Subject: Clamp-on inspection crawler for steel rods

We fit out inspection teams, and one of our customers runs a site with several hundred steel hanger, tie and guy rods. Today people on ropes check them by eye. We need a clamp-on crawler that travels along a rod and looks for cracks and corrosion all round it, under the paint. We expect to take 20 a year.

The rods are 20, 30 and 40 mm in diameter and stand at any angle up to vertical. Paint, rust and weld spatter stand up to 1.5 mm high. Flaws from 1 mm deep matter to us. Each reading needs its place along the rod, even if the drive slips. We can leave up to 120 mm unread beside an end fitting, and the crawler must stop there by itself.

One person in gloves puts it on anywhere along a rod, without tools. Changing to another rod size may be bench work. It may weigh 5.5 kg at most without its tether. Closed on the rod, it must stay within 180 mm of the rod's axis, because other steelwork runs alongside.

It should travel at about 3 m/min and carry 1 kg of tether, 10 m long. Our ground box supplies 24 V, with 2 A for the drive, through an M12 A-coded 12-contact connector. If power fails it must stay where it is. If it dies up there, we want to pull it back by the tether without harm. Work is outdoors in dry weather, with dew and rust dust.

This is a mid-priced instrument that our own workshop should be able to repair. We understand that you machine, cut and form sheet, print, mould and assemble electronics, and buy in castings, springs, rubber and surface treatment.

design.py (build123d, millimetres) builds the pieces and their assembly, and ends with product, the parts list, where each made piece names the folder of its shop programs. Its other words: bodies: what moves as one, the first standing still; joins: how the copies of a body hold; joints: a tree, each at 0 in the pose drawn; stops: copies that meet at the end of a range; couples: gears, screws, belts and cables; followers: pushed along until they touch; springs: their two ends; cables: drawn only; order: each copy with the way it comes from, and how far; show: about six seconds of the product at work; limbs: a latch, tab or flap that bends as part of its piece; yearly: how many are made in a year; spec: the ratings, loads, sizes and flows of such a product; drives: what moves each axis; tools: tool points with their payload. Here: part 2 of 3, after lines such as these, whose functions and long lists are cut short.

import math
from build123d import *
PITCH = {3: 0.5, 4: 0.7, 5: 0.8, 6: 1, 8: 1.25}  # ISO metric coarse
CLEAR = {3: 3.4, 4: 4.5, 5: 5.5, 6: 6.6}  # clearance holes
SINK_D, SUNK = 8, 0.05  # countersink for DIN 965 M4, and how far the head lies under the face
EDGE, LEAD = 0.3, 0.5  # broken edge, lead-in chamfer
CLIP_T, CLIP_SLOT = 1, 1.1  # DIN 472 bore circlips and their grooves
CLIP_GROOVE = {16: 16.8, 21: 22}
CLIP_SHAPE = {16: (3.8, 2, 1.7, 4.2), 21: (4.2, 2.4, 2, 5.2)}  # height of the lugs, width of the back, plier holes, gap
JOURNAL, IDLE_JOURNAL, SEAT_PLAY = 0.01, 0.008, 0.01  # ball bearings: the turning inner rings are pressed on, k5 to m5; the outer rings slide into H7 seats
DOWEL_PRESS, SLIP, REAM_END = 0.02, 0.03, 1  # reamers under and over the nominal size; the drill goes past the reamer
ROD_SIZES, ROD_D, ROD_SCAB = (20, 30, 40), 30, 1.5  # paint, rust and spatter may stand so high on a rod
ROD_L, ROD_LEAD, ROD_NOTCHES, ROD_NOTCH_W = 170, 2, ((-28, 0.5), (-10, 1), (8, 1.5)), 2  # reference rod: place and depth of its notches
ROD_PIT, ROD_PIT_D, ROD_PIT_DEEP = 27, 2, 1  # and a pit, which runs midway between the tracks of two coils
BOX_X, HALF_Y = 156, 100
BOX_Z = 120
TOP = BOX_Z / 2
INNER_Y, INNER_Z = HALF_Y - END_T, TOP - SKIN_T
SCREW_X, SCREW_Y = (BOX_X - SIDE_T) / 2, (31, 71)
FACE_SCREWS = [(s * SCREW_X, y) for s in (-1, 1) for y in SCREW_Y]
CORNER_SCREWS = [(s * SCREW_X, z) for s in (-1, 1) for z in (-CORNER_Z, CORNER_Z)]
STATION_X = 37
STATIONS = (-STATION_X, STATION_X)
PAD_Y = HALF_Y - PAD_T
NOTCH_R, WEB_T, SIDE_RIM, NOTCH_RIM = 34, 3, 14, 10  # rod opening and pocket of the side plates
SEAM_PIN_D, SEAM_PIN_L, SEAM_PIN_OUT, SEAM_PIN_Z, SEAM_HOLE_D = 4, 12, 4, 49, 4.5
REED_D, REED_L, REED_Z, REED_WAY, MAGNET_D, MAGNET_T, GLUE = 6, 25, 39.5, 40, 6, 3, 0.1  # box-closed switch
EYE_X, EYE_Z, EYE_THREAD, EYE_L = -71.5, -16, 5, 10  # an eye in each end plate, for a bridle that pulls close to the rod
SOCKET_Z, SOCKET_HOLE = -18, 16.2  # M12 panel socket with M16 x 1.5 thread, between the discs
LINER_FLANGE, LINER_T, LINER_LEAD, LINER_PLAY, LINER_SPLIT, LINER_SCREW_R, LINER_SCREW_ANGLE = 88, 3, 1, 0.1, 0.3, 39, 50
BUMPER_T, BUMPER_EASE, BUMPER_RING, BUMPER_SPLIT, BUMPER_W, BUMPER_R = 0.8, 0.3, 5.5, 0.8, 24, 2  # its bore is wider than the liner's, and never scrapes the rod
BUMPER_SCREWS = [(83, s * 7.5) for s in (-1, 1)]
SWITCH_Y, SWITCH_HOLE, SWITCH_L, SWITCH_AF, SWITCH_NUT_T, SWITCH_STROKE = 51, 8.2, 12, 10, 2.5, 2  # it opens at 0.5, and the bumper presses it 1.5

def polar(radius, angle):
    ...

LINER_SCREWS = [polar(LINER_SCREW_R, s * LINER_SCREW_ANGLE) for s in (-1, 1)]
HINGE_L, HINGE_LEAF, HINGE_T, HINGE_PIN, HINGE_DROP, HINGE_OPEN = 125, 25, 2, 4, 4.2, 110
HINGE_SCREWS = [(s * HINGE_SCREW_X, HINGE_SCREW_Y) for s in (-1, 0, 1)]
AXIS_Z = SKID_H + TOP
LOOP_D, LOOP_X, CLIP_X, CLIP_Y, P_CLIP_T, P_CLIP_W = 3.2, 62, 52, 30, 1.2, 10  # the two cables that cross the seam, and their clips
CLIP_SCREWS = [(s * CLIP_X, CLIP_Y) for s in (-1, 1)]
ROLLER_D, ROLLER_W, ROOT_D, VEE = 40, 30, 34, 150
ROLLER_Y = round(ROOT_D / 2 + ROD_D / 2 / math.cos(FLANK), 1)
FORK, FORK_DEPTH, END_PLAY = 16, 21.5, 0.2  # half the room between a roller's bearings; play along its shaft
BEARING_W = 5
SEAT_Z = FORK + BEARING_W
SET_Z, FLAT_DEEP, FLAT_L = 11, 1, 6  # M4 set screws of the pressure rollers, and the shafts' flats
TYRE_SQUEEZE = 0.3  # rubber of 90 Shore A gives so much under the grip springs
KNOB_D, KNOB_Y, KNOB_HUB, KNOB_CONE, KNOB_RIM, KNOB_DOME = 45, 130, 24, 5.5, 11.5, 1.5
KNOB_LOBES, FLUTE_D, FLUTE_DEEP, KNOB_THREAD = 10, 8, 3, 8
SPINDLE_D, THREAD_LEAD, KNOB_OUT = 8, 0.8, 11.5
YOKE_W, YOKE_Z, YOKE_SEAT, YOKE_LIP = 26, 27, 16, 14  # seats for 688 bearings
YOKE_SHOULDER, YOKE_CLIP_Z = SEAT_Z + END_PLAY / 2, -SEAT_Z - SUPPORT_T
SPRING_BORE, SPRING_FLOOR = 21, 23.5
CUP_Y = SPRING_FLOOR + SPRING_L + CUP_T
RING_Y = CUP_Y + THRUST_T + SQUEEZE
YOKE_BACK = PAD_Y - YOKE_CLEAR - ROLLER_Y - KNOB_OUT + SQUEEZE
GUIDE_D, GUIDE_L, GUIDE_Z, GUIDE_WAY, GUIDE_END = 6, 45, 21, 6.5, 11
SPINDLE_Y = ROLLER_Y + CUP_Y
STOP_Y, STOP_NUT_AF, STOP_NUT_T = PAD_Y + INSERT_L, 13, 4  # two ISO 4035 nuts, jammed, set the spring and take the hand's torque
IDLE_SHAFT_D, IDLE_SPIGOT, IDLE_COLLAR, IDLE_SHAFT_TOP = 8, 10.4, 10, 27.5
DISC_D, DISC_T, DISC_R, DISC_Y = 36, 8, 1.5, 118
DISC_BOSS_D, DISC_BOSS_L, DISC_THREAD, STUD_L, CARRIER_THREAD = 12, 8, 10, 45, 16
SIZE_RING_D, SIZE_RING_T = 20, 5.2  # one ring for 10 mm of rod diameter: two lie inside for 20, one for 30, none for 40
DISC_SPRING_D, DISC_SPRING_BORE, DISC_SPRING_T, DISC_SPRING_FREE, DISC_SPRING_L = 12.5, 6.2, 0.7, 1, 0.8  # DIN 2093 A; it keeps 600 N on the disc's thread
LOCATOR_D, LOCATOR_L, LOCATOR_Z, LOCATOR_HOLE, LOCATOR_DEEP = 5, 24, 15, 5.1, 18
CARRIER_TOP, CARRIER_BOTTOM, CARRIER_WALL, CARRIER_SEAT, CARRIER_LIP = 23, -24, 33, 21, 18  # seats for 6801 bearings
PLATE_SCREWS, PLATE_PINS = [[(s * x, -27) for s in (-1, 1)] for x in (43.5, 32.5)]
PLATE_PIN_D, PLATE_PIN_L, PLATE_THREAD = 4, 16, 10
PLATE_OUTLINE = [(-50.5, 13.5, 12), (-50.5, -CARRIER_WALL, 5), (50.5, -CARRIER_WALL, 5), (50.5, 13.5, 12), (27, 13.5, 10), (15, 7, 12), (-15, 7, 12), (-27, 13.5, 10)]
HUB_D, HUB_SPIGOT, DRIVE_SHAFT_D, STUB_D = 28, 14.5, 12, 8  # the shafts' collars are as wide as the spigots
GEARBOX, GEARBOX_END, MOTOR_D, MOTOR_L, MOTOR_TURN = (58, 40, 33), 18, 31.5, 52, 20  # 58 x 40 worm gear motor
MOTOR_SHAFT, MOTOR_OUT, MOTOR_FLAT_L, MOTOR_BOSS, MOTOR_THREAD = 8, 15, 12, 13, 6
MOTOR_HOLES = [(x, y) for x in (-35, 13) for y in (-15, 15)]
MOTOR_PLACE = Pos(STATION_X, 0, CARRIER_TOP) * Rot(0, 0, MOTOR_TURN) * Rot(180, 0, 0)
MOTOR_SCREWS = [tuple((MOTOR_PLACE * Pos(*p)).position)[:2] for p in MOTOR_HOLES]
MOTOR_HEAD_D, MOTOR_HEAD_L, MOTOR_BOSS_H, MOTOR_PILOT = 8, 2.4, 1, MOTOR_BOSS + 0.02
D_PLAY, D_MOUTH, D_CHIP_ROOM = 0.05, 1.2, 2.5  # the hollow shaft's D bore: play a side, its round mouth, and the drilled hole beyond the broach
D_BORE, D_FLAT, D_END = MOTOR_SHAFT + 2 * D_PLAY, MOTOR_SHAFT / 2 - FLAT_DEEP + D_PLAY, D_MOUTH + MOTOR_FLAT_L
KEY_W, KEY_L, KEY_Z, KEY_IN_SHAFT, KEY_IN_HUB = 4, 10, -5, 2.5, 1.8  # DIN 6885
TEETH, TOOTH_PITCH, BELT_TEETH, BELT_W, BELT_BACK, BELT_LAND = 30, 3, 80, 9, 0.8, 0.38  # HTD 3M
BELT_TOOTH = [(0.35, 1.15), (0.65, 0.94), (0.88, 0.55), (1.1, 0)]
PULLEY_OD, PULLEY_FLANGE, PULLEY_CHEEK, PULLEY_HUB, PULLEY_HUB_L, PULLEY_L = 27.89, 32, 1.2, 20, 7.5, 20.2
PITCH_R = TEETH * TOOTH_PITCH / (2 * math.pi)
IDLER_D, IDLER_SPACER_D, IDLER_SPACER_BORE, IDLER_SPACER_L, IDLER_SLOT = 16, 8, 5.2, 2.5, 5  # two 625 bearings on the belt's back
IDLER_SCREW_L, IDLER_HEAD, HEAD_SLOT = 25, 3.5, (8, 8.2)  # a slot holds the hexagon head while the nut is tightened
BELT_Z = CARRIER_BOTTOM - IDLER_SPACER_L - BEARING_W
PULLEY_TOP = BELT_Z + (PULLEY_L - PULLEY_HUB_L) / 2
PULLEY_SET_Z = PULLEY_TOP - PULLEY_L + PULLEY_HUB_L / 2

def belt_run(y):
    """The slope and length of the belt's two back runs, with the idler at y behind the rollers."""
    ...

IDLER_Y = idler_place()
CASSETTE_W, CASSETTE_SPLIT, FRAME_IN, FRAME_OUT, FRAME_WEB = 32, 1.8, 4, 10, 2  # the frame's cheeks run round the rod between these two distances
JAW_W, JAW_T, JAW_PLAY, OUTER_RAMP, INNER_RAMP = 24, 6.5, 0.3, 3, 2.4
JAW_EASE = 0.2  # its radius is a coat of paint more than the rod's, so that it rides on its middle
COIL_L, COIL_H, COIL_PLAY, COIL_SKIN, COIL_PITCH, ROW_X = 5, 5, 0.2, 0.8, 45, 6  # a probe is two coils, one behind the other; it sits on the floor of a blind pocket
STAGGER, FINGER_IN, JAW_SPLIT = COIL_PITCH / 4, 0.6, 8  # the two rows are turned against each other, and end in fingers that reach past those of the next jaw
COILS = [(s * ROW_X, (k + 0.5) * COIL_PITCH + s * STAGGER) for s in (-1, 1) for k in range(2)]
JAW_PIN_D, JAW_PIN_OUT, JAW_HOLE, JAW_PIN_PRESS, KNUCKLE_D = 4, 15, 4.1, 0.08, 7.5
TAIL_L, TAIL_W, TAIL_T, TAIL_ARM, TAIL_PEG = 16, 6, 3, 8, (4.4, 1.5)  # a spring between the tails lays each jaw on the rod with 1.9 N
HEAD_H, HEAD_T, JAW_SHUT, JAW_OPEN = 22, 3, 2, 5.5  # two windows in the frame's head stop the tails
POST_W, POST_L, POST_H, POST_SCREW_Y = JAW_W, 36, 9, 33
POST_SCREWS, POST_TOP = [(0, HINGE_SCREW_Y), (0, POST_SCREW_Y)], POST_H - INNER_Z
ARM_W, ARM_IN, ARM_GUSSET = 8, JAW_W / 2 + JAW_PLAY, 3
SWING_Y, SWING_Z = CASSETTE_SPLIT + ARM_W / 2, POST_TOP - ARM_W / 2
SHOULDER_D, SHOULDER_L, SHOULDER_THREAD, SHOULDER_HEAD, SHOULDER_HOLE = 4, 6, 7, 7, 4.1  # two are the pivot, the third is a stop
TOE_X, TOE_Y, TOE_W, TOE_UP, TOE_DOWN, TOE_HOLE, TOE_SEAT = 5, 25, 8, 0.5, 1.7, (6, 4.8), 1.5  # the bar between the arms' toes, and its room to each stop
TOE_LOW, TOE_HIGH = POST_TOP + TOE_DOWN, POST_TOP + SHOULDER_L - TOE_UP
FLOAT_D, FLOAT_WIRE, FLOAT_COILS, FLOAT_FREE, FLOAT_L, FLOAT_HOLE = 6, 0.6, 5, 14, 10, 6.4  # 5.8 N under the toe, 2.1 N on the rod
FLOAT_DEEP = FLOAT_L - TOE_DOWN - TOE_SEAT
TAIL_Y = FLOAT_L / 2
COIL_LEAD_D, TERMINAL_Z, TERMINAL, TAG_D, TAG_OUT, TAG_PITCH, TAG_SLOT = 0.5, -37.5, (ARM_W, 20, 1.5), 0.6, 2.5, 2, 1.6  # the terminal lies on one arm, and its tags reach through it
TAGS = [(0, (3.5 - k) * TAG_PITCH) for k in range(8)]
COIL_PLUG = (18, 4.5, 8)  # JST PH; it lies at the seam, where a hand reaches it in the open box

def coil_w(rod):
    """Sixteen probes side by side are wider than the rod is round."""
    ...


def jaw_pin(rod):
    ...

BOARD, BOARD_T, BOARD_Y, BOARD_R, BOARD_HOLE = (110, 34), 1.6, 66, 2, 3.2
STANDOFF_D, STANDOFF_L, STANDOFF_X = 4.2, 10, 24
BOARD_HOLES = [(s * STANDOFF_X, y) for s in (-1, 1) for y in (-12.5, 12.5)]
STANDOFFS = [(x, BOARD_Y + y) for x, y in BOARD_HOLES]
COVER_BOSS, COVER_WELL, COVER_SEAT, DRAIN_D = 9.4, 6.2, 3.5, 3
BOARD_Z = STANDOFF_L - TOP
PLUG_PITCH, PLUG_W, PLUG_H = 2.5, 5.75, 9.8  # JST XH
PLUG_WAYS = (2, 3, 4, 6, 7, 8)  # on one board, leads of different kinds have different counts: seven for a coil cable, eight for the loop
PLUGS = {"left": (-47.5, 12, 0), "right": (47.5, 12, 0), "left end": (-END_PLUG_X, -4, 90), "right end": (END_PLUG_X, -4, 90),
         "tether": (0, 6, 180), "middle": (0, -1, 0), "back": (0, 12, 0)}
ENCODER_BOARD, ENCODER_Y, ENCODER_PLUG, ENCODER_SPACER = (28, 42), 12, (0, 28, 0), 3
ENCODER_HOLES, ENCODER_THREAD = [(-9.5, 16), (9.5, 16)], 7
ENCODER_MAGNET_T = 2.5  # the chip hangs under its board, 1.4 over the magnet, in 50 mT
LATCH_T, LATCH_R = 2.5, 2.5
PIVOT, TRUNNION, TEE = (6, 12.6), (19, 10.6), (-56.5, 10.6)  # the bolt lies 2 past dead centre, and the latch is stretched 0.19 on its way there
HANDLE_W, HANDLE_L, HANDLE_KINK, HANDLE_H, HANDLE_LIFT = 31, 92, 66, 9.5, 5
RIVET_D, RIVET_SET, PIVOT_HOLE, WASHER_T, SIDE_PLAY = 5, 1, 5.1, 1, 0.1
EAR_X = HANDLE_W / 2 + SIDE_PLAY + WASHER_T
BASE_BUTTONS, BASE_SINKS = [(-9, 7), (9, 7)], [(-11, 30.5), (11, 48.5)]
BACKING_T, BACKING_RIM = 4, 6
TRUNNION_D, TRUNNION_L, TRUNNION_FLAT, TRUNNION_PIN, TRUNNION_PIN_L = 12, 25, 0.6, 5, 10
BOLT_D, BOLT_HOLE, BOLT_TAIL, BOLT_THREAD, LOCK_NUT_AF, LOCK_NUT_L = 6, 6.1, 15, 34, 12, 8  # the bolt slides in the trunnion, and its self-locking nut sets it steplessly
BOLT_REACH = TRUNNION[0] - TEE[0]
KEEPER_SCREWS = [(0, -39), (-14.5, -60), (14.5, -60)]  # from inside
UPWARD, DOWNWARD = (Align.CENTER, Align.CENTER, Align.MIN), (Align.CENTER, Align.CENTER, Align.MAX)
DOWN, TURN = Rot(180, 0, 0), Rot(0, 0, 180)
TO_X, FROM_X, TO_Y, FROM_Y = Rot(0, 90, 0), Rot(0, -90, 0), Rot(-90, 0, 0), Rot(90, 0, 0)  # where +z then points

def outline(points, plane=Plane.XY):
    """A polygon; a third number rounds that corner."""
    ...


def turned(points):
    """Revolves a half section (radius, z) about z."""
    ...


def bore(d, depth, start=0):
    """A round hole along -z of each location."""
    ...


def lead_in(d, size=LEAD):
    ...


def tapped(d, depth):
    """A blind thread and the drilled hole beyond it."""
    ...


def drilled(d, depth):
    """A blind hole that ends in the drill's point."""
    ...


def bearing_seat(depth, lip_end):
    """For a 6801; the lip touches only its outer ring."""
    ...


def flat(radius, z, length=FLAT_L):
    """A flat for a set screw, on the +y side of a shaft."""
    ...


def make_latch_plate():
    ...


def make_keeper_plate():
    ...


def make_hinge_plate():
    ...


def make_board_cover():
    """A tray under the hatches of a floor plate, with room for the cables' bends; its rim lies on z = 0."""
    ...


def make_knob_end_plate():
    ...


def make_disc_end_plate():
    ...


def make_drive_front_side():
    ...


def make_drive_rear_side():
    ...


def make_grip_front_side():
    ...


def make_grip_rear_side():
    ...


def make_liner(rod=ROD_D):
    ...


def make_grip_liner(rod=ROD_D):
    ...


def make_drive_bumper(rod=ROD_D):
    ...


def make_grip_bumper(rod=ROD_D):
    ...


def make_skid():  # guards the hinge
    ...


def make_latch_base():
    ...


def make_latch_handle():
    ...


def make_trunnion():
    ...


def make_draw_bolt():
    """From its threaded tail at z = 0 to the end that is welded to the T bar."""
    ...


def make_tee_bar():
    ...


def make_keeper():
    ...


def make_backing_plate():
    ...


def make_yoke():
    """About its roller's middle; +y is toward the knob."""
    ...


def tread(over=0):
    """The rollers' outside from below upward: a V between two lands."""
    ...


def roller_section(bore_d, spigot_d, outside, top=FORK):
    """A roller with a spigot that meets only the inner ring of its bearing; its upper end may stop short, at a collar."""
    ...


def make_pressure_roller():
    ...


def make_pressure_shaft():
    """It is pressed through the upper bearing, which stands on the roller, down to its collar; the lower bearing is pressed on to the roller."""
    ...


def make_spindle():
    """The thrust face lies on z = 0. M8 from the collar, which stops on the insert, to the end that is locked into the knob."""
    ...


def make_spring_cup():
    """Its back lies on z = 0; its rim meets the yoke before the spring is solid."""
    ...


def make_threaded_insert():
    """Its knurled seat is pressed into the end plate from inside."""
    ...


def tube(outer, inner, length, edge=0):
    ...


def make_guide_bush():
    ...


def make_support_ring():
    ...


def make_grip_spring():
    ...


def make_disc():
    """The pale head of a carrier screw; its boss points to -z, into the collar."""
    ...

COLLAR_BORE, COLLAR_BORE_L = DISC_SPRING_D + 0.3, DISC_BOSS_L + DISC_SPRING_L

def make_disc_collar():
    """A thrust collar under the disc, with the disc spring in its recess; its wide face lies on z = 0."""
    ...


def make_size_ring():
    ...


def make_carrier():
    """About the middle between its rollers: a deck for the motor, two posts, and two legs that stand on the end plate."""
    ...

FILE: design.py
def make_bearing_plate():
    """Closes the carrier from below; its upper face lies on z = 0."""
    thick = -FORK - CARRIER_BOTTOM
    with BuildPart() as plate:
        extrude(outline(PLATE_OUTLINE), amount=thick, dir=(0, 0, -1))
        with Locations(*[(x, 0) for x in STATIONS]):
            bearing_seat(BEARING_W + END_PLAY, thick)
        with Locations(*PLATE_SCREWS):
            bore(CLEAR[5], thick)
        with Locations(*PLATE_PINS):
            bore(PLATE_PIN_D + SLIP, thick)
            lead_in(PLATE_PIN_D + SLIP, EDGE)
        with BuildSketch():
            with Locations((0, -IDLER_Y)):
                SlotCenterToCenter(IDLER_SLOT, CLEAR[5], rotation=90)
        extrude(amount=-thick, mode=Mode.SUBTRACT)
        with BuildSketch():
            with Locations((0, -IDLER_Y)):
                SlotCenterToCenter(*HEAD_SLOT, rotation=90)
        extrude(amount=-IDLER_HEAD, mode=Mode.SUBTRACT)
    return plate.part


HUB_RIM = [(HUB_D / 2 - LEAD, -ROLLER_W / 2), (HUB_D / 2, LEAD - ROLLER_W / 2), (HUB_D / 2, ROLLER_W / 2 - LEAD), (HUB_D / 2 - LEAD, ROLLER_W / 2)]


HUB_SECTION = roller_section(DRIVE_SHAFT_D, HUB_SPIGOT, HUB_RIM, top=ROLLER_W / 2)


def make_drive_hub():
    """Keyed to its shaft, between the shaft's collar and the lower bearing."""
    with BuildPart() as hub:
        turned(HUB_SECTION)
        Box(KEY_W, DRIVE_SHAFT_D / 2 + KEY_IN_HUB, 2 * FORK, align=(Align.CENTER, Align.MAX, Align.CENTER), mode=Mode.SUBTRACT)
    return hub.part


def make_tyre():
    r, w = (HUB_D + GLUE) / 2, ROLLER_W / 2
    with BuildPart() as tyre:
        turned([(r, -w), *tread(TYRE_SQUEEZE), (r, w)])
    return tyre.part


def make_second_shaft():
    r, s, c, end = (DRIVE_SHAFT_D + JOURNAL) / 2, STUB_D / 2, HUB_SPIGOT / 2, PULLEY_TOP - PULLEY_L
    with BuildPart() as shaft:
        turned([(0, end), (s - LEAD, end), (s, end + LEAD), (s, PULLEY_TOP), (r - EDGE, PULLEY_TOP), (r, PULLEY_TOP + EDGE),
                (r, ROLLER_W / 2), (c, ROLLER_W / 2), (c, FORK), (r, FORK), (r, SEAT_Z - LEAD), (r - LEAD, SEAT_Z), (0, SEAT_Z)])
        flat(s, PULLEY_SET_Z)
        with BuildSketch(Plane.XZ.offset(DRIVE_SHAFT_D / 2 - KEY_IN_SHAFT)):
            with Locations((0, KEY_Z)):
                SlotOverall(KEY_L, KEY_W, rotation=90)
        extrude(amount=r, mode=Mode.SUBTRACT)
    return shaft.part


D_DRILL, D_DRILL_Y = MOTOR_SHAFT - FLAT_DEEP, -FLAT_DEEP / 2


def make_hollow_shaft():
    """The second shaft with a D bore, which takes the motor's torque on the whole length of its flat."""
    with BuildPart() as shaft:
        add(make_second_shaft())
        with BuildSketch(Plane.XY.offset(SEAT_Z)):
            Circle(D_BORE / 2)
            with Locations((0, D_FLAT)):
                Rectangle(D_BORE, D_BORE, align=(Align.CENTER, Align.MIN), mode=Mode.SUBTRACT)
        extrude(amount=-D_END, mode=Mode.SUBTRACT)
        with Locations((0, 0, SEAT_Z)):
            bore(D_BORE, D_MOUTH)
            lead_in(D_BORE, EDGE)
        with Locations((0, D_DRILL_Y, SEAT_Z)):
            bore(D_DRILL, D_END + D_CHIP_ROOM)
    return shaft.part


def make_idler_spacer():
    return tube(IDLER_SPACER_D, IDLER_SPACER_BORE, IDLER_SPACER_L)


# ================================================================ sensors
JAW_CENTRE = Pos(*polar(-JAW_EASE, COIL_PITCH))


def row_section(rod, s):
    """Through one row of a jaw, which rides on a land between two ramps."""
    r, end = rod / 2 + JAW_EASE, JAW_W / 2
    return [(radius, s * z) for radius, z in ((r + JAW_T, FINGER_IN), (r + INNER_RAMP, FINGER_IN), (r, FINGER_IN + INNER_RAMP), (r, end - OUTER_RAMP), (r + OUTER_RAMP, end), (r + JAW_T, end))]


def jaw_arc(section, start, end):
    """Revolves a section about a jaw's centre, from one angle to another, less the split at each end."""
    revolve(JAW_CENTRE * Rot(0, 0, start + JAW_SPLIT) * outline(section, Plane.XZ), Axis.Z.located(JAW_CENTRE), end - start - 2 * JAW_SPLIT)


def tail_outline(rod):
    """A rib that starts on the jaw's back, between the rows, and runs over the pin."""
    pin, root = jaw_pin(rod), rod / 2 + JAW_T - 1
    return [polar(root, COIL_PITCH / 2), (pin - KNUCKLE_D / 2, TAIL_Y), (pin + TAIL_L, TAIL_Y), (pin + TAIL_L, TAIL_Y + TAIL_T), (pin + KNUCKLE_D / 2, TAIL_Y + TAIL_T), polar(root, COIL_PITCH)]


def coil_places(rod):
    """The floor of each pocket of a jaw, with z pointing out of it and x along the rod."""
    return [JAW_CENTRE * Pos(0, 0, z) * Rot(0, 0, angle) * Pos(rod / 2 + JAW_EASE + COIL_SKIN, 0) * TO_X for z, angle in COILS]


def make_cassette_jaw(rod=ROD_D):
    """The upper jaw, about the rod's axis z; the lower one is the same piece turned over."""
    pin = jaw_pin(rod)
    with BuildPart() as jaw:
        jaw_arc(row_section(rod, 1)[:2] + row_section(rod, -1)[1::-1], STAGGER, 90 - STAGGER)
        for s in (-1, 1):
            jaw_arc(row_section(rod, s), s * STAGGER, 90 + s * STAGGER)
        extrude(outline(tail_outline(rod)), amount=TAIL_W / 2, both=True)
        with BuildSketch(Plane.XY.offset(JAW_PLAY / 2)):
            with Locations((pin, 0)):
                Circle(KNUCKLE_D / 2)
                Rectangle(KNUCKLE_D, TAIL_Y + TAIL_T, align=(Align.CENTER, Align.MIN))
        extrude(amount=(JAW_W - JAW_PLAY) / 2)
        with Locations((pin, 0)):
            Hole(JAW_HOLE / 2)
        with Locations(Pos(pin + TAIL_ARM, TAIL_Y) * FROM_Y):
            Cone(TAIL_PEG[0] / 2, TAIL_PEG[0] / 2 - EDGE, TAIL_PEG[1], align=UPWARD)
        with Locations(*coil_places(rod)):
            Box(COIL_L + COIL_PLAY, coil_w(rod) + COIL_PLAY, JAW_T, align=UPWARD, mode=Mode.SUBTRACT)
    return jaw.part


def cheek_outline(rod):
    """An arm with its toe, a band round the lower jaw, and the head that holds the pin."""
    front, back, heel, tip = CASSETTE_SPLIT, CASSETTE_SPLIT + ARM_W, SWING_Z - ARM_W / 2, TOE_Y + TOE_W / 2
    inner, pin = rod / 2 + FRAME_IN, jaw_pin(rod)
    with BuildSketch() as cheek:
        Circle(rod / 2 + FRAME_OUT)
        with Locations((front, 0)):
            Rectangle(BOX_Z, BOX_Z, align=(Align.MIN, Align.MAX), mode=Mode.INTERSECT)
        add(outline([(front, -rod / 2), (front, heel, ARM_W / 2), (back, heel, ARM_W / 2), (TOE_Y - TOE_W / 2, TOE_LOW, ARM_W / 2), (tip, TOE_LOW), (tip, TOE_HIGH),
                     (back, TOE_HIGH, ARM_GUSSET), (back, -rod / 2)]))
        add(outline([(inner, -HEAD_H / 2), (pin + TAIL_L, -HEAD_H / 2), (pin + TAIL_L, HEAD_H / 2), (pin + TAIL_L - HEAD_T, HEAD_H / 2), (inner, 0)]))
        Circle(inner, mode=Mode.SUBTRACT)
    return cheek.sketch


def tail_window():
    """The lower and the upper edge of a tail's window."""
    shut, wide = math.radians(JAW_SHUT), math.radians(JAW_OPEN)
    return (TAIL_Y - TAIL_L * math.sin(wide)) / math.cos(wide), TAIL_L * math.sin(shut) + (TAIL_Y + TAIL_T) * math.cos(shut)


def make_cassette(rod=ROD_D):
    """The frame. The rod's axis is z; x runs away from the seam and y is up."""
    pin, (low, high) = jaw_pin(rod), tail_window()
    with BuildPart() as cassette:
        for s in (-1, 1):
            extrude(Pos(0, 0, s * ARM_IN) * cheek_outline(rod), amount=CASSETTE_W / 2 - ARM_IN, dir=(0, 0, s))
        with Locations((TOE_Y, TOE_LOW)):
            Box(TOE_W, TOE_HIGH - TOE_LOW, CASSETTE_W, align=(Align.CENTER, Align.MIN, Align.CENTER))
        with Locations((CASSETTE_SPLIT + ARM_W, TOE_LOW)):
            Box(FRAME_WEB, -TOE_LOW - rod / 2 - FRAME_OUT, CASSETTE_W, align=(Align.MAX, Align.MIN, Align.CENTER))
        with Locations((pin + TAIL_L, 0)):
            Box(HEAD_T, HEAD_H, CASSETTE_W, align=(Align.MAX, Align.CENTER, Align.CENTER))
            with Locations(*[(0, s * (low + high) / 2) for s in (-1, 1)]):
                Box(2 * HEAD_T, high - low, TAIL_W + 2, mode=Mode.SUBTRACT)
        with Locations((pin, 0)):
            Hole((JAW_PIN_D - JAW_PIN_PRESS) / 2)
        with Locations((SWING_Y, SWING_Z)):
            Hole(SHOULDER_HOLE / 2)
        with BuildSketch(Plane.XY.offset(ARM_IN)):
            with Locations((SWING_Y, TERMINAL_Z)):
                SlotCenterToCenter(2 * TAGS[0][1], TAG_SLOT, rotation=90)
        extrude(amount=ARM_IN, mode=Mode.SUBTRACT)
        with BuildSketch(Plane.XZ.offset(-TOE_HIGH)):
            with Locations((TOE_Y, TOE_X)):
                SlotOverall(*TOE_HOLE)
        extrude(amount=SHOULDER_L, mode=Mode.SUBTRACT)
        with Locations(Pos(TOE_Y, TOE_LOW, -TOE_X) * FROM_Y):
            bore(FLOAT_HOLE, TOE_SEAT)
    return cassette.part


def make_cassette_post():
    """Lies on a floor plate, z = 0, between the arms of its cassette; the seam is at y = 0."""
    with BuildPart() as post:
        with Locations((0, CASSETTE_SPLIT)):
            Box(POST_W, POST_L, POST_H, align=(Align.CENTER, Align.MIN, Align.MIN))
        with Locations(*POST_SCREWS):
            Hole(4 / 2)
        with Locations((TOE_X, TOE_Y)):
            Hole(3 / 2)
        with Locations(*[Pos(s * POST_W / 2, SWING_Y, INNER_Z + SWING_Z) * way for s, way in ((-1, FROM_X), (1, TO_X))]):
            tapped(3, SHOULDER_THREAD + 1)
        with Locations((-TOE_X, TOE_Y, POST_H)):
            bore(FLOAT_HOLE, FLOAT_DEEP)
    return post.part


def make_cassette_spring():
    return tube(FLOAT_D, FLOAT_D - 2 * FLOAT_WIRE, FLOAT_L)


def board(size, holes, middle=0):
    with BuildPart() as laminate:
        with BuildSketch():
            with Locations((0, middle)):
                RectangleRounded(*size, BOARD_R)
        extrude(amount=BOARD_T)
        with Locations(*holes):
            Hole(BOARD_HOLE / 2)
    return laminate.part


def make_controller_board():
    return board(BOARD, BOARD_HOLES)


def make_preamplifier_board():
    return board(BOARD, BOARD_HOLES)


def make_encoder_board():
    return board(ENCODER_BOARD, ENCODER_HOLES, ENCODER_Y)


def make_reference_rod():
    """The work: a short rod with four known flaws, on which the coils are calibrated. All pass the coils while both stations grip it."""
    with BuildPart() as rod:
        Cylinder(ROD_D / 2, ROD_L)
        chamfer(rod.edges().filter_by(GeomType.CIRCLE), ROD_LEAD)
        for z, depth in ROD_NOTCHES:
            with BuildSketch(Plane.XY.offset(z)):
                Circle(ROD_D)
                Circle(ROD_D / 2 - depth, mode=Mode.SUBTRACT)
            extrude(amount=ROD_NOTCH_W, mode=Mode.SUBTRACT)
        with Locations(Pos(-ROD_D / 2, 0, ROD_PIT) * FROM_X):
            drilled(ROD_PIT_D, ROD_PIT_DEEP)
    return rod.part


# ================================================================ bought parts
def hexagon(across_flats, z, height, mode=Mode.ADD):
    with BuildSketch(Plane.XY.offset(z)) as sketch:
        RegularPolygon(across_flats / 2, 6, major_radius=False)
    extrude(sketch.sketch, amount=height, mode=mode)


def shank(d, length):
    end = 0.6 * PITCH[d]
    return [(0, -length), (d / 2 - end, -length), (d / 2, end - length)]


def make_sunk_screw(length):
    """DIN 965 M4, cross recess."""
    with BuildPart() as screw:
        turned([*shank(4, length), (2, -1.95), (3.75, -0.2), (3.75, 0), (0, 0)])
        for plane in (Plane.XZ, Plane.YZ):
            extrude(outline([(-2.2, 0), (2.2, 0), (0.6, -2), (-0.6, -2)], plane), amount=0.45, both=True, mode=Mode.SUBTRACT)
    return screw.part


def make_button_screw(d, length):
    """ISO 7380."""
    head, high = 1.9 * d, 0.55 * d
    with BuildPart() as screw:
        turned([*shank(d, length), (d / 2, 0), (head / 2, 0), (head / 2, 0.3 * high, 0.3), (0.3 * head, high, 1.5), (0, high)])
        hexagon({3: 2, 4: 2.5, 5: 3}[d], high, -0.6 * high, Mode.SUBTRACT)
    return screw.part


def make_set_screw(length):
    """ISO 4026 M4."""
    with BuildPart() as screw:
        turned([*shank(4, length), (2, 0), (0, 0)])
        hexagon(2, 0, -2, Mode.SUBTRACT)
    return screw.part


def make_stud():
    with BuildPart() as stud:
        turned([*shank(6, STUD_L), (3, 0), (0, 0)])
    return stud.part


def make_nut(d, across_flats, height, insert=0):
    with BuildPart() as nut:
        hexagon(across_flats, 0, height)
        corner, flat_r = across_flats * 0.58, across_flats / 2
        revolve(outline([(0, 0), (flat_r, 0), (corner, 0.5), (corner, height - 0.5), (flat_r, height), (0, height)], Plane.XZ), Axis.Z, mode=Mode.INTERSECT)
        if insert:
            with Locations((0, 0, height)):
                Cone(flat_r - 0.2, flat_r - 0.7, insert, align=UPWARD)
        Hole(d / 2)
    return nut.part


def make_idler_screw():
    """ISO 4017 M5."""
    with BuildPart() as screw:
        add(make_nut(5, 8, IDLER_HEAD))
        turned([*shank(5, IDLER_SCREW_L), (2.5, IDLER_HEAD), (0, IDLER_HEAD)])
    return screw.part


RIVET_GRIP = 2 * LATCH_T + SIDE_PLAY + WASHER_T


def make_rivet():
    """Its inner end is set flush in the handle, clear of the base's screws."""
    with BuildPart() as rivet:
        Cylinder(RIVET_D / 2, RIVET_GRIP, align=DOWNWARD)
        with Locations((0, 0, -RIVET_GRIP)):
            Cone(RIVET_D / 2 + RIVET_SET, RIVET_D / 2, RIVET_SET, align=UPWARD)
        with BuildSketch(Plane.XZ):
            with BuildLine():
                Polyline((0, 3), (0, 0), (4.35, 0))
                RadiusArc((4.35, 0), (0, 3), -4.7)
            make_face()
        revolve(axis=Axis.Z)
    return rivet.part


def make_shoulder_screw():
    with BuildPart() as screw:
        turned([*shank(3, SHOULDER_THREAD), (1.5, 0), (SHOULDER_D / 2, 0), (SHOULDER_D / 2, SHOULDER_L), (SHOULDER_HEAD / 2, SHOULDER_L), (SHOULDER_HEAD / 2, SHOULDER_L + 3), (0, SHOULDER_L + 3)])
        hexagon(2, SHOULDER_L + 3, -1.5, Mode.SUBTRACT)
    return screw.part


def make_bearing_rings(inner, parting, outer):
    """A sealed ball bearing as two rings; the row of balls goes with the inner one, and runs in the outer one's groove."""
    r, w, row = parting / 2, BEARING_W, 0.4
    race = [(r, 0), (r, w / 2 - row), (r + row, w / 2), (r, w / 2 + row), (r, w)]
    with BuildPart() as inside:
        turned([(inner / 2, 0), *race, (inner / 2, w)])
    with BuildPart() as outside:
        turned([*[(radius + 0.05, z) for radius, z in race], (outer / 2 - EDGE, w), (outer / 2, w - EDGE), (outer / 2, EDGE), (outer / 2 - EDGE, 0)])
    return inside.part, outside.part


def make_disc_spring():
    """At its free height; its outer edge stands on z = 0."""
    outer, inner = DISC_SPRING_D / 2, DISC_SPRING_BORE / 2
    with BuildPart() as spring:
        turned([(outer, 0), (outer, DISC_SPRING_T), (inner, DISC_SPRING_FREE), (inner, DISC_SPRING_FREE - DISC_SPRING_T)])
    return spring.part


def make_bore_circlip(d):
    """DIN 472, sprung into its groove."""
    r, (lug, back, hole, gap) = CLIP_GROOVE[d] / 2, CLIP_SHAPE[d]
    reach = r - lug + hole
    turn = math.degrees(math.asin((gap / 2 + hole) / reach))
    with BuildPart() as ring:
        with BuildSketch():
            Circle(r)
            with Locations((0, -0.2 * back)):
                Circle(r - 0.8 * back, mode=Mode.SUBTRACT)
            for s in (-1, 1):
                with Locations(Rot(0, 0, s * turn) * Pos(-s * gap / 4, -r)):
                    Rectangle(2 * hole + gap / 2, 2 * lug)
            Circle(r, mode=Mode.INTERSECT)
            Rectangle(gap, 2 * r, align=(Align.CENTER, Align.MAX), mode=Mode.SUBTRACT)
            with Locations(*[polar(reach, s * turn - 90) for s in (-1, 1)]):
                Circle(hole / 2, mode=Mode.SUBTRACT)
        extrude(amount=CLIP_T)
    return ring.part


def make_knob():
    """The hub's face lies on z = 0."""
    r, top = KNOB_D / 2, KNOB_CONE + KNOB_RIM
    with BuildPart() as knob:
        turned([(0, 0), (KNOB_HUB / 2, 0, 2), (KNOB_HUB / 2 + 3, KNOB_CONE, 1.5), (r + 0.1, KNOB_CONE, 1.5), (r + 0.1, top, 2.5), (r - 10, top + KNOB_DOME, 20), (0, top + KNOB_DOME)])
        with BuildSketch() as lobes:
            Circle(r)
            with PolarLocations(r + FLUTE_D / 2 - FLUTE_DEEP, KNOB_LOBES, 90):
                Circle(FLUTE_D / 2, mode=Mode.SUBTRACT)
            fillet(lobes.vertices().filter_by(lambda v: abs(math.hypot(v.X, v.Y) - r) < 0.01 and abs(v.Y) > 0.01), 1.8)
        extrude(amount=top + KNOB_DOME, mode=Mode.INTERSECT)
        with Locations(DOWN):
            bore(SPINDLE_D, KNOB_THREAD + 1)
    return knob.part


def make_hinge_leaf(with_pin):
    """About the pin, which lies along x; the leaf points to +y. Five knuckles, three on the leaf that holds the pin."""
    r, knuckle = HINGE_PIN / 2 + HINGE_T, HINGE_L / 5
    with BuildPart() as leaf:
        with Locations((0, 0, HINGE_DROP)):
            Box(HINGE_L, HINGE_LEAF, HINGE_T, align=(Align.CENTER, Align.MIN, Align.MAX))
        Cylinder(r, HINGE_L, rotation=(0, 90, 0))
        with Locations(*[(k * knuckle, 0) for k in ((-1, 1) if with_pin else (-2, 0, 2))]):
            Box(knuckle + 0.1, 2 * r + 2, 4 * r, mode=Mode.SUBTRACT)
        Cylinder(HINGE_PIN / 2 + (0 if with_pin else 0.03), HINGE_L, rotation=(0, 90, 0), mode=Mode.ADD if with_pin else Mode.SUBTRACT)
        with Locations(*HINGE_SCREWS):
            Hole(CLEAR[4] / 2)
    return leaf.part


def make_gearbox():
    with BuildPart() as gearbox:
        with Locations((GEARBOX_END - GEARBOX[0] / 2, 0)):
            Box(*GEARBOX, align=DOWNWARD)
        fillet(gearbox.edges().filter_by(Axis.Z), 3)
        Cylinder(MOTOR_BOSS / 2, MOTOR_BOSS_H, align=UPWARD)
        Hole(MOTOR_SHAFT / 2 + 0.05)
        with Locations(*MOTOR_HOLES):
            bore(4, MOTOR_THREAD)
    return gearbox.part


MOTOR_BACK = GEARBOX_END - GEARBOX[0] - MOTOR_L
MOTOR_TAGS = [(MOTOR_BACK - 8, s * 0.33 * MOTOR_D, -GEARBOX[2] / 2) for s in (-1, 1)]


def make_motor_can():
    with BuildPart() as motor:
        with Locations(Pos(MOTOR_BACK, 0, -GEARBOX[2] / 2) * TO_X):
            Cylinder(MOTOR_D / 2, MOTOR_L, align=UPWARD)
            fillet(motor.faces().sort_by(Axis.X)[0].edges(), 1.5)
            Cylinder(MOTOR_D / 5, 2.4, align=DOWNWARD)  # rear bearing
    return motor.part


def make_motor_tags():
    with BuildPart() as tags:
        with Locations(*[(x + 4, y, z) for x, y, z in MOTOR_TAGS]):
            Box(8, 0.5, 2.8)
            Cylinder(0.6, 3, rotation=(90, 0, 0), mode=Mode.SUBTRACT)
    return tags.part


def make_motor_shaft():
    with BuildPart() as shaft:
        with Locations((0, 0, MOTOR_OUT)):
            Cylinder(MOTOR_SHAFT / 2, MOTOR_OUT + GEARBOX[2], align=DOWNWARD)
        chamfer(shaft.edges().filter_by(GeomType.CIRCLE), 0.4)
        flat(MOTOR_SHAFT / 2, MOTOR_OUT - MOTOR_FLAT_L / 2, MOTOR_FLAT_L)
    return shaft.part


def make_pulley():
    """The hub's end lies on z = 0; a groove and the set screws point along +y and +x."""
    r = PULLEY_OD / 2
    groove = outline([(r + 0.3, 1.1), (r - 1.28, 0.92, 0.8), (r - 1.28, -0.92, 0.8), (r + 0.3, -1.1)])
    with BuildPart() as pulley:
        with BuildSketch(Plane.XY.offset(PULLEY_HUB_L)):
            Circle(r)
            with PolarLocations(0, TEETH, 90):
                add(groove, mode=Mode.SUBTRACT)
        extrude(amount=PULLEY_L - PULLEY_HUB_L)
        with Locations((0, 0, PULLEY_HUB_L), (0, 0, PULLEY_L - PULLEY_CHEEK)):
            Cylinder(PULLEY_FLANGE / 2, PULLEY_CHEEK, align=UPWARD)
        Cylinder(PULLEY_HUB / 2, PULLEY_HUB_L, align=UPWARD)
        Hole(STUB_D / 2)
        with Locations(Pos(0, PULLEY_HUB / 2, PULLEY_HUB_L / 2) * TO_Y, Pos(PULLEY_HUB / 2, 0, PULLEY_HUB_L / 2) * TO_X):
            bore(4, PULLEY_HUB / 2)
    return pulley.part


def belt_legs():
    """The pitch line, clockwise from the front of the motor's pulley: length and curvature of each leg."""
    slope, run = belt_run(IDLER_Y)
    wrap, back = PITCH_R * (math.pi + slope), IDLER_D / 2 + BELT_BACK
    return [(wrap, 1 / PITCH_R), (run, 0), (2 * back * slope, -1 / back), (run, 0), (wrap, 1 / PITCH_R), (2 * STATION_X, 0)]

def on_belt(s, out):
    """The point that lies s along the pitch line and out beyond it."""
    x, y, heading = STATION_X, PITCH_R, 0
    s %= BELT_TEETH * TOOTH_PITCH
    for length, bend in belt_legs():
        step = min(s, length)
        chord = 2 * math.sin(bend * step / 2) / bend if bend else step
        x, y = x + chord * math.cos(heading - bend * step / 2), y + chord * math.sin(heading - bend * step / 2)
        heading, s = heading - bend * step, s - step
    return x - out * math.sin(heading), y + out * math.cos(heading)


def make_key():
    with BuildPart() as key:
        with BuildSketch():
            SlotOverall(KEY_L, KEY_W)
        extrude(amount=KEY_W)
        chamfer(key.edges().group_by(Axis.Z)[0] + key.edges().group_by(Axis.Z)[-1], 0.2)
    return key.part


def make_belt():
    tooth = [(-u, depth) for u, depth in BELT_TOOTH[::-1]] + BELT_TOOTH
    with BuildPart() as belt:
        with BuildSketch():
            with BuildLine():
                s = 0
                for length, bend in belt_legs():
                    ends = [on_belt(s + k * length / 2, BELT_BACK) for k in range(3)]
                    ThreePointArc(*ends) if bend else Line(ends[0], ends[2])
                    s += length
            make_face()
            inside = [on_belt(k * TOOTH_PITCH + u, -BELT_LAND - depth) for k in range(BELT_TEETH) for u, depth in tooth]
            Polygon(*inside[::-1], align=None, mode=Mode.SUBTRACT)
        extrude(amount=BELT_W / 2, both=True)
    return belt.part


def make_socket_shell():
    """M12 socket; the flange's seat lies on z = 0."""
    with BuildPart() as shell:
        turned([(6, -15), (8, -15), (8, 0), (10, 0), (10, 3.6), (9.6, 4), (6, 4)])
    return shell.part


def make_socket_insert():
    contacts = [Rot(0, 0, 40 * k + 110) * Pos(3.15, 0) for k in range(9)] + [Rot(0, 0, 120 * k + 90) * Pos(1.2, 0) for k in range(3)]
    with BuildPart() as insert:
        turned([(0, -15), (5.97, -15), (5.97, -5), (4.2, -5), (4.2, 3.5), (0, 3.5)])
        with Locations((0, 4.2, 0)):
            Box(0.9, 0.7, 8, mode=Mode.SUBTRACT)  # keyway of the A coding
        with Locations(*contacts):
            with Locations((0, 0, 3.5)):
                bore(0.8, 8)
            with Locations((0, 0, -15)):
                Cylinder(0.58, 4, align=DOWNWARD)  # solder cups
    return insert.part


def make_eye_bolt():
    with BuildPart() as eye:
        turned([*shank(EYE_THREAD, EYE_L), (2.5, 0), (6, 0), (6, 2), (2, 5), (0, 5)])
        with Locations(Pos(0, 0, 12) * FROM_Y):
            Torus(7.75, 2.25)
    return eye.part


SWITCH_NOSE, PLUNGER_D = WEB_T + SWITCH_NUT_T, 4


def make_switch_body():
    """A sealed plunger switch. Its hexagon seats on z = 0, inside the box; the leads leave it sideways."""
    with BuildPart() as body:
        hexagon(SWITCH_AF, -SWITCH_L, SWITCH_L)
        Cylinder(4, SWITCH_NOSE, align=UPWARD)
        with Locations((0, 0, SWITCH_NOSE)):
            bore(PLUNGER_D + 0.1, SWITCH_NOSE + SWITCH_STROKE)
    return body.part


def make_switch_plunger():
    with BuildPart() as plunger:
        Cylinder(PLUNGER_D / 2, SWITCH_NOSE + SWITCH_STROKE - PLUNGER_D / 2, align=UPWARD)
        with Locations((0, 0, SWITCH_NOSE + SWITCH_STROKE - PLUNGER_D / 2)):
            Sphere(PLUNGER_D / 2)
    return plunger.part


def make_p_clip():
    """Its screw stands at the origin; the cable runs along y."""
    x, r = CLIP_X - LOOP_X, LOOP_D / 2
    with BuildPart() as clip:
        with Locations(Pos(x, 0, r + P_CLIP_T) * TO_Y):
            Cylinder(r + P_CLIP_T, P_CLIP_W)
        with Locations((x, 0)):
            Box(P_CLIP_W / 2 - x, P_CLIP_W, 2 * P_CLIP_T, align=(Align.MIN, Align.CENTER, Align.MIN))
        with Locations(Pos(x, 0, r + P_CLIP_T) * TO_Y):
            Hole(r)
        Hole(CLEAR[4] / 2)
    return clip.part


def make_coil():
    """A differential probe: two like windings, one behind the other along x, on one ferrite."""
    with BuildPart() as coil:
        Box(COIL_L, coil_w(ROD_D), COIL_H, align=UPWARD)
        chamfer(coil.edges().filter_by(Axis.Z), EDGE)
        Box(EDGE, coil_w(ROD_D), COIL_H - 1, align=UPWARD, mode=Mode.SUBTRACT)
    return coil.part


def make_coil_terminal():
    """A small board with a JST PH header, and its keyed plug in it."""
    with BuildPart() as terminal:
        Box(*TERMINAL, align=UPWARD)
        with Locations((0, 0, TERMINAL[2])):
            Box(COIL_PLUG[1], COIL_PLUG[0], COIL_PLUG[2] - 2, align=UPWARD)
            Box(COIL_PLUG[1] - 1, COIL_PLUG[0] - 1, COIL_PLUG[2], align=UPWARD)
    return terminal.part


def make_terminal_tags():
    with BuildPart() as tags:
        with Locations(*TAGS):
            Cylinder(TAG_D / 2, CASSETTE_W / 2 - ARM_IN + TAG_OUT, align=DOWNWARD)
    return tags.part


def make_plug(ways):
    """A JST XH header with its keyed plug in it."""
    length = (ways + 1) * PLUG_PITCH
    with BuildPart() as plug:
        Box(length, PLUG_W, 7, align=UPWARD)
        Box(length - 1.6, PLUG_W - 1.6, PLUG_H, align=UPWARD)
        with Locations((-length / 2 + 2, -PLUG_W / 2, 7), (length / 2 - 2, -PLUG_W / 2, 7)):
            Box(1, 1.2, 8, mode=Mode.SUBTRACT)  # slots for the keys
    return plug.part


# ================================================================ places
def at(x=0, y=0, z=0):
    return Pos(x, y, AXIS_Z + z)


HALVES = (at() * TURN, at())  # the drive half is the grip half turned round
DRIVE, GRIP = HALVES
ACROSS = Location(Plane((0, 0, 0), x_dir=(0, 1, 0), z_dir=(1, 0, 0)))  # x away from the seam, y up, z along the rod
END = Pos(0, HALF_Y) * FROM_Y
SIDE = Pos(-BOX_X / 2, 0) * ACROSS
SIDES = {"drive front": DRIVE * SIDE, "drive rear": GRIP * SIDE * TURN, "grip front": DRIVE * SIDE * TURN, "grip rear": GRIP * SIDE}
MIRRORED = {"drive rear": GRIP * SIDE, "grip front": DRIVE * SIDE}
FACE = at(z=TOP)
BOLT = FACE * Pos(0, *TRUNNION)
YOKES = [at(x, ROLLER_Y) for x in STATIONS]
CARRIER = at(0, -ROLLER_Y)
BELT_PHASE = math.degrees((2 * STATION_X + TOOTH_PITCH / 2) % TOOTH_PITCH - TOOTH_PITCH / 2) / PITCH_R
ROLLERS = [CARRIER * Pos(STATION_X, 0), CARRIER * Pos(-STATION_X, 0) * Rot(0, 0, -BELT_PHASE)]
IDLER = CARRIER * Pos(0, -IDLER_Y)
CASSETTES = [half * ACROSS for half in HALVES]
JAWS = [place * way for place in CASSETTES for way in (Pos(), DOWN)]
JAW_PIN = jaw_pin(ROD_D)
TERMINAL_PLACE = Pos(SWING_Y, TERMINAL_Z, CASSETTE_W / 2)
FLOAT_PLACES = [half * Pos(-TOE_X, TOE_Y, POST_TOP - FLOAT_DEEP) for half in HALVES] + [half * Pos(0, JAW_PIN + TAIL_ARM, -TAIL_Y) for half in HALVES]
SHOULDER_PLACES = [Pos(-POST_W / 2, SWING_Y, SWING_Z) * FROM_X, Pos(POST_W / 2, SWING_Y, SWING_Z) * TO_X, Pos(TOE_X, TOE_Y, POST_TOP)]
CLIPS = [half * place for half in HALVES for place in (Pos(*CLIP_SCREWS[0]), Pos(*CLIP_SCREWS[1]) * TURN)]
BOARDS = [half * Pos(0, BOARD_Y, BOARD_Z) for half in HALVES]
ENCODER = YOKES[1] * Pos(0, 0, YOKE_Z + ENCODER_SPACER)
SOCKET = at(0, -HALF_Y, SOCKET_Z) * FROM_Y
BUMPERS = [side * Pos(0, 0, -LINER_T) * DOWN for side in SIDES.values()]
SWITCHES = [side * Pos(SWITCH_Y, 0, WEB_T) * DOWN for side in SIDES.values()]
SEATS = (-SEAT_Z, FORK)
PULLEY_SETS = (Pos(0, STUB_D / 2 - FLAT_DEEP + 6, PULLEY_SET_Z) * TO_Y, Pos(STUB_D / 2 + 6, 0, PULLEY_SET_Z) * TO_X)


def plug_at(on, x, y, turn):
    """A plug on a board's underside."""
    return on * Pos(x, y) * Rot(0, 0, turn) * DOWN


if __name__ == "__main__":
    hinge_plate, skid, liner, yoke, cassette, post = make_hinge_plate(), make_skid(), make_liner(), make_yoke(), make_cassette(), make_cassette_post()
    pressure_roller, pressure_shaft, spindle, cup, insert = make_pressure_roller(), make_pressure_shaft(), make_spindle(), make_spring_cup(), make_threaded_insert()
    disc, collar, size_ring, hub, tyre, pulley = make_disc(), make_disc_collar(), make_size_ring(), make_drive_hub(), make_tyre(), make_pulley()
    grip_spring, cassette_spring, knob, stud, rivet = make_grip_spring(), make_cassette_spring(), make_knob(), make_stud(), make_rivet()
    sunk = {length: make_sunk_screw(length) for length in (8, 10, 20, 25)}
    button = {size: make_button_screw(*size) for size in ((3, 6), (3, 8), (3, 10), (4, 10), (4, 12), (5, 16))}
    set_screw = {length: make_set_screw(length) for length in (6, 10)}
    plug = {ways: make_plug(ways) for ways in PLUG_WAYS}
    circlip = {d: make_bore_circlip(d) for d in CLIP_GROOVE}
    ring_6801, ring_688, ring_625 = make_bearing_rings(DRIVE_SHAFT_D, 14.9, CARRIER_SEAT), make_bearing_rings(IDLE_SHAFT_D, 10.6, YOKE_SEAT), make_bearing_rings(5, 8.5, IDLER_D)
    guide_pin, locator = tube(GUIDE_D, 0, GUIDE_L, 0.6), tube(LOCATOR_D, 0, LOCATOR_L, 0.5)
    seam_pin, trunnion_pin = tube(SEAM_PIN_D, 0, SEAM_PIN_L, 0.4), tube(TRUNNION_PIN, 0, TRUNNION_PIN_L, 0.5)
    bush, washer, standoff = make_guide_bush(), tube(10, 5.3, WASHER_T), tube(STANDOFF_D, 3, STANDOFF_L)
    magnet, coil, spacer = tube(MAGNET_D, 0, MAGNET_T, 0.2), make_coil(), tube(6, 3.2, ENCODER_SPACER)
    stop_nut, switch_nut = make_nut(SPINDLE_D, STOP_NUT_AF, STOP_NUT_T), make_nut(8, 11, SWITCH_NUT_T)
    terminal, tags, disc_spring, eye_bolt = make_coil_terminal(), make_terminal_tags(), make_disc_spring(), make_eye_bolt()
    shoulder_screw, lock_nut, p_clip = make_shoulder_screw(), make_nut(4, 7, 3.2, 1.8), make_p_clip()
    switch_body, switch_plunger, key, plate_pin = make_switch_body(), make_switch_plunger(), make_key(), tube(PLATE_PIN_D, 0, PLATE_PIN_L, 0.4)
    grip_liner, drive_bumper, grip_bumper, cover = make_grip_liner(), make_drive_bumper(), make_grip_bumper(), make_board_cover()
    jaw, pivot_pin, support_ring = make_cassette_jaw(), tube(JAW_PIN_D, 0, CASSETTE_W, 0.4), make_support_ring()

    assembly = Compound(children=[
        DRIVE * END * make_disc_end_plate(),  # Disc end plate-1
        GRIP * END * make_knob_end_plate(),  # Knob end plate-1
        SIDES["drive front"] * make_drive_front_side(),  # Drive front side-1
        MIRRORED["drive rear"] * make_drive_rear_side(),  # Drive rear side-1
        MIRRORED["grip front"] * make_grip_front_side(),  # Grip front side-1
        SIDES["grip rear"] * make_grip_rear_side(),  # Grip rear side-1
        DRIVE * Pos(0, 0, INNER_Z) * make_keeper_plate(),  # Keeper plate-1
        GRIP * Pos(0, 0, INNER_Z) * make_latch_plate(),  # Latch plate-1
        *[half * Pos(0, 0, -TOP) * hinge_plate for half in HALVES],  # Hinge plate
        *[half * Pos(s * SCREW_X, 0, -TOP) * skid for half in HALVES for s in (-1, 1)],  # Skid
        *[SIDES[side] * liner for side in ("drive front", "drive rear")],  # Liner
        *[SIDES[side] * grip_liner for side in ("grip front", "grip rear")],  # Grip liner
        *[place * drive_bumper for place in BUMPERS[:2]],  # Drive bumper
        *[place * grip_bumper for place in BUMPERS[2:]],  # Grip bumper
        *[place * Pos(*p, -LINER_T) * spacer for place in BUMPERS for p in BUMPER_SCREWS],  # Bumper spacer
        *[place * Pos(*p, BUMPER_T) * button[3, 10] for place in BUMPERS for p in BUMPER_SCREWS],  # Bumper screw
        *[half * Pos(*p, TOP - SUNK) * sunk[10] for half in HALVES for p in FACE_SCREWS],  # Face screw
        *[half * Pos(*p, SUNK - AXIS_Z) * DOWN * sunk[25] for half in HALVES for p in FACE_SCREWS],  # Skid screw
        *[half * END * Pos(*p, SUNK) * DOWN * sunk[20] for half in HALVES for p in CORNER_SCREWS],  # Corner screw
        *[side * Pos(*p, -LINER_T) * DOWN * button[3, 10] for side in SIDES.values() for p in LINER_SCREWS],  # Liner screw
        *[at(s * SCREW_X, SEAM_PIN_OUT, SEAM_PIN_Z) * FROM_Y * seam_pin for s in (1, -1)],  # Seam pin
        DRIVE * Pos(0, 0, -TOP - HINGE_DROP) * make_hinge_leaf(True),  # Hinge pin leaf-1
        GRIP * Pos(0, 0, -TOP - HINGE_DROP) * make_hinge_leaf(False),  # Hinge free leaf-1
        *[half * Pos(*p, -TOP - HINGE_T) * DOWN * button[4, 12] for half in HALVES for p in HINGE_SCREWS],  # Hinge screw
        *[half * Pos(*p, -INNER_Z) * lock_nut for half in HALVES for p in HINGE_SCREWS if p not in POST_SCREWS],  # Hinge nut

        FACE * make_latch_base(),  # Latch base-1
        FACE * Pos(0, *PIVOT) * make_latch_handle(),  # Latch handle-1
        BOLT * TO_X * make_trunnion(),  # Trunnion-1
        BOLT * Pos(0, BOLT_TAIL) * FROM_Y * make_draw_bolt(),  # Draw bolt-1
        BOLT * Pos(0, -BOLT_REACH) * TO_X * make_tee_bar(),  # Tee bar-1
        BOLT * Pos(0, TRUNNION_D / 2 - TRUNNION_FLAT) * TO_Y * Rot(0, 0, 8) * make_nut(BOLT_D, LOCK_NUT_AF, LOCK_NUT_L),  # Bolt lock nut-1
        *[BOLT * Pos(s * HANDLE_W / 2, 0) * way * trunnion_pin for s, way in ((-1, TO_X), (1, FROM_X))],  # Trunnion pin
        *[FACE * Pos(s * (EAR_X + LATCH_T), *PIVOT) * way * rivet for s, way in ((-1, FROM_X), (1, TO_X))],  # Pivot rivet
        *[FACE * Pos(s * EAR_X, *PIVOT) * way * washer for s, way in ((-1, TO_X), (1, FROM_X))],  # Pivot washer
        FACE * make_keeper(),  # Keeper-1
        at(z=INNER_Z - BACKING_T) * make_backing_plate(),  # Backing plate-1
        *[FACE * Pos(*p, LATCH_T) * button[4, 10] for p in BASE_BUTTONS],  # Base button screw
        *[FACE * Pos(*p, LATCH_T - SUNK) * sunk[10] for p in BASE_SINKS],  # Base sunk screw
        *[at(*p, INNER_Z + SUNK) * DOWN * sunk[8] for p in KEEPER_SCREWS],  # Keeper screw

        *[at(x, KNOB_Y) * TO_Y * knob for x in STATIONS],  # Knob
        *[at(x, SPINDLE_Y) * TO_Y * spindle for x in STATIONS],  # Spindle
        *[at(x, STOP_Y + j * STOP_NUT_T) * TO_Y * stop_nut for x in STATIONS for j in (0, 1)],  # Stop nut
        *[at(x, PAD_Y) * TO_Y * insert for x in STATIONS],  # Threaded insert
        *[at(x, HALF_Y, s * GUIDE_Z) * FROM_Y * guide_pin for x in STATIONS for s in (-1, 1)],  # Guide pin
        *[place * yoke for place in YOKES],  # Yoke
        *[place * Pos(0, YOKE_BACK - LEAD, s * GUIDE_Z) * FROM_Y * bush for place in YOKES for s in (-1, 1)],  # Guide bush
        *[place * Pos(0, SPRING_FLOOR) * TO_Y * grip_spring for place in YOKES],  # Grip spring
        *[place * Pos(0, CUP_Y) * FROM_Y * cup for place in YOKES],  # Spring cup
        *[place * Pos(0, RING_Y) * TO_Y * circlip[SPRING_BORE] for place in YOKES],  # Retaining ring
        *[place * TURN * pressure_roller for place in YOKES],  # Pressure roller
        *[place * TURN * pressure_shaft for place in YOKES],  # Pressure shaft
        *[place * TURN * Pos(0, IDLE_SHAFT_D / 2 - FLAT_DEEP + 10, SET_Z) * TO_Y * set_screw[10] for place in YOKES],  # Pressure set screw
        *[place * Pos(0, 0, z) * ring_688[0] for place in YOKES for z in SEATS],  # Yoke bearing inner ring
        *[place * Pos(0, 0, z) * ring_688[1] for place in YOKES for z in SEATS],  # Yoke bearing outer ring
        *[place * Pos(0, 0, YOKE_CLIP_Z) * support_ring for place in YOKES],  # Support ring
        *[place * Pos(0, 0, YOKE_CLIP_Z - CLIP_T) * circlip[YOKE_SEAT] for place in YOKES],  # Yoke circlip

        *[at(x, -DISC_Y) * FROM_Y * disc for x in STATIONS],  # Disc
        *[at(x, -DISC_Y) * FROM_Y * collar for x in STATIONS],  # Disc collar
        *[at(x, -DISC_Y) * FROM_Y * stud for x in STATIONS],  # Disc stud
        *[at(x, COLLAR_BORE_L - DISC_Y) * FROM_Y * disc_spring for x in STATIONS],  # Disc spring
        *[at(x, y) * TO_Y * size_ring for y in (-HALF_Y - SIZE_RING_T, -PAD_Y) for x in STATIONS],  # Size ring
        *[at(x, -HALF_Y, LOCATOR_Z) * TO_Y * locator for x in STATIONS],  # Carrier pin
        CARRIER * make_carrier(),  # Carrier-1
        CARRIER * Pos(0, 0, -FORK) * make_bearing_plate(),  # Bearing plate-1
        *[CARRIER * Pos(*p, CARRIER_BOTTOM) * DOWN * button[5, 16] for p in PLATE_SCREWS],  # Bearing plate screw
        *[CARRIER * Pos(*p, CARRIER_BOTTOM + 1) * plate_pin for p in PLATE_PINS],  # Bearing plate pin
        CARRIER * MOTOR_PLACE * make_gearbox(),  # Gearbox-1
        CARRIER * MOTOR_PLACE * make_motor_can(),  # Motor-1
        CARRIER * MOTOR_PLACE * make_motor_tags(),  # Motor tags-1
        ROLLERS[0] * Pos(0, 0, CARRIER_TOP) * Rot(0, 180, 0) * make_motor_shaft(),  # Motor shaft-1
        *[CARRIER * Pos(*p, FORK + MOTOR_HEAD_L) * DOWN * button[4, 10] for p in MOTOR_SCREWS],  # Motor screw
        ROLLERS[0] * make_hollow_shaft(),  # Hollow shaft-1
        ROLLERS[1] * make_second_shaft(),  # Second shaft-1
        *[place * hub for place in ROLLERS],  # Drive hub
        *[place * tyre for place in ROLLERS],  # Tyre
        *[place * Pos(0, 0, z) * ring_6801[0] for place in ROLLERS for z in SEATS],  # Carrier bearing inner ring
        *[place * Pos(0, 0, z) * ring_6801[1] for place in ROLLERS for z in SEATS],  # Carrier bearing outer ring
        *[place * Pos(0, KEY_IN_SHAFT - DRIVE_SHAFT_D / 2, KEY_Z) * FROM_Y * Rot(0, 0, 90) * key for place in ROLLERS],  # Key
        *[place * Pos(0, 0, PULLEY_TOP - PULLEY_L) * pulley for place in ROLLERS],  # Pulley
        *[place * hole * set_screw[6] for place in ROLLERS for hole in PULLEY_SETS],  # Pulley set screw
        CARRIER * Pos(0, 0, BELT_Z) * make_belt(),  # Belt-1
        IDLER * Pos(0, 0, BELT_Z + BEARING_W) * make_idler_spacer(),  # Idler spacer-1
        *[IDLER * Pos(0, 0, z) * ring_625[0] for z in (BELT_Z - BEARING_W, BELT_Z)],  # Idler inner ring
        *[IDLER * Pos(0, 0, z) * ring_625[1] for z in (BELT_Z - BEARING_W, BELT_Z)],  # Idler outer ring
        IDLER * Pos(0, 0, -FORK - IDLER_HEAD) * Rot(0, 0, 90) * make_idler_screw(),  # Idler screw-1
        IDLER * Pos(0, 0, BELT_Z - BEARING_W) * DOWN * make_nut(5, 8, 4.7, 1.5),  # Idler nut-1

        *[place * cassette for place in CASSETTES],  # Cassette
        *[place * jaw for place in JAWS],  # Cassette jaw
        *[place * Pos(JAW_PIN, 0, -CASSETTE_W / 2) * pivot_pin for place in CASSETTES],  # Jaw pin
        *[place * pocket * coil for place in JAWS for pocket in coil_places(ROD_D)],  # Coil
        *[place * TERMINAL_PLACE * terminal for place in CASSETTES],  # Coil terminal
        *[place * TERMINAL_PLACE * tags for place in CASSETTES],  # Terminal tags
        *[half * Pos(0, 0, -INNER_Z) * post for half in HALVES],  # Cassette post
        *[place * cassette_spring for place in FLOAT_PLACES],  # Cassette spring
        *[half * place * shoulder_screw for half in HALVES for place in SHOULDER_PLACES],  # Shoulder screw
        *[half * Pos(0, POST_SCREW_Y, -TOP) * DOWN * button[4, 10] for half in HALVES],  # Post screw
        BOARDS[0] * make_controller_board(),  # Controller board-1
        BOARDS[1] * make_preamplifier_board(),  # Preamplifier board-1
        *[place * Pos(*p, -STANDOFF_L) * standoff for place in BOARDS for p in BOARD_HOLES],  # Standoff
        *[place * Pos(*p, BOARD_T) * button[3, 6] for place in BOARDS for p in BOARD_HOLES],  # Board screw
        *[half * Pos(0, 0, -TOP) * cover for half in HALVES],  # Board cover
        *[half * Pos(*p, -TOP - COVER_SEAT) * DOWN * button[3, 8] for half in HALVES for p in STANDOFFS],  # Cover screw
        ENCODER * make_encoder_board(),  # Encoder board-1
        *[ENCODER * Pos(*p, -ENCODER_SPACER) * spacer for p in ENCODER_HOLES],  # Encoder spacer
        *[ENCODER * Pos(*p, BOARD_T) * button[3, 10] for p in ENCODER_HOLES],  # Encoder screw
        YOKES[1] * Pos(0, 0, IDLE_SHAFT_TOP - ENCODER_MAGNET_T) * tube(MAGNET_D, 0, ENCODER_MAGNET_T, 0.2),  # Encoder magnet-1
        *[plug_at(BOARDS[k], *PLUGS[name]) * plug[8] for k, name in ((0, "left end"), (1, "right end"))],  # Plug 8-way
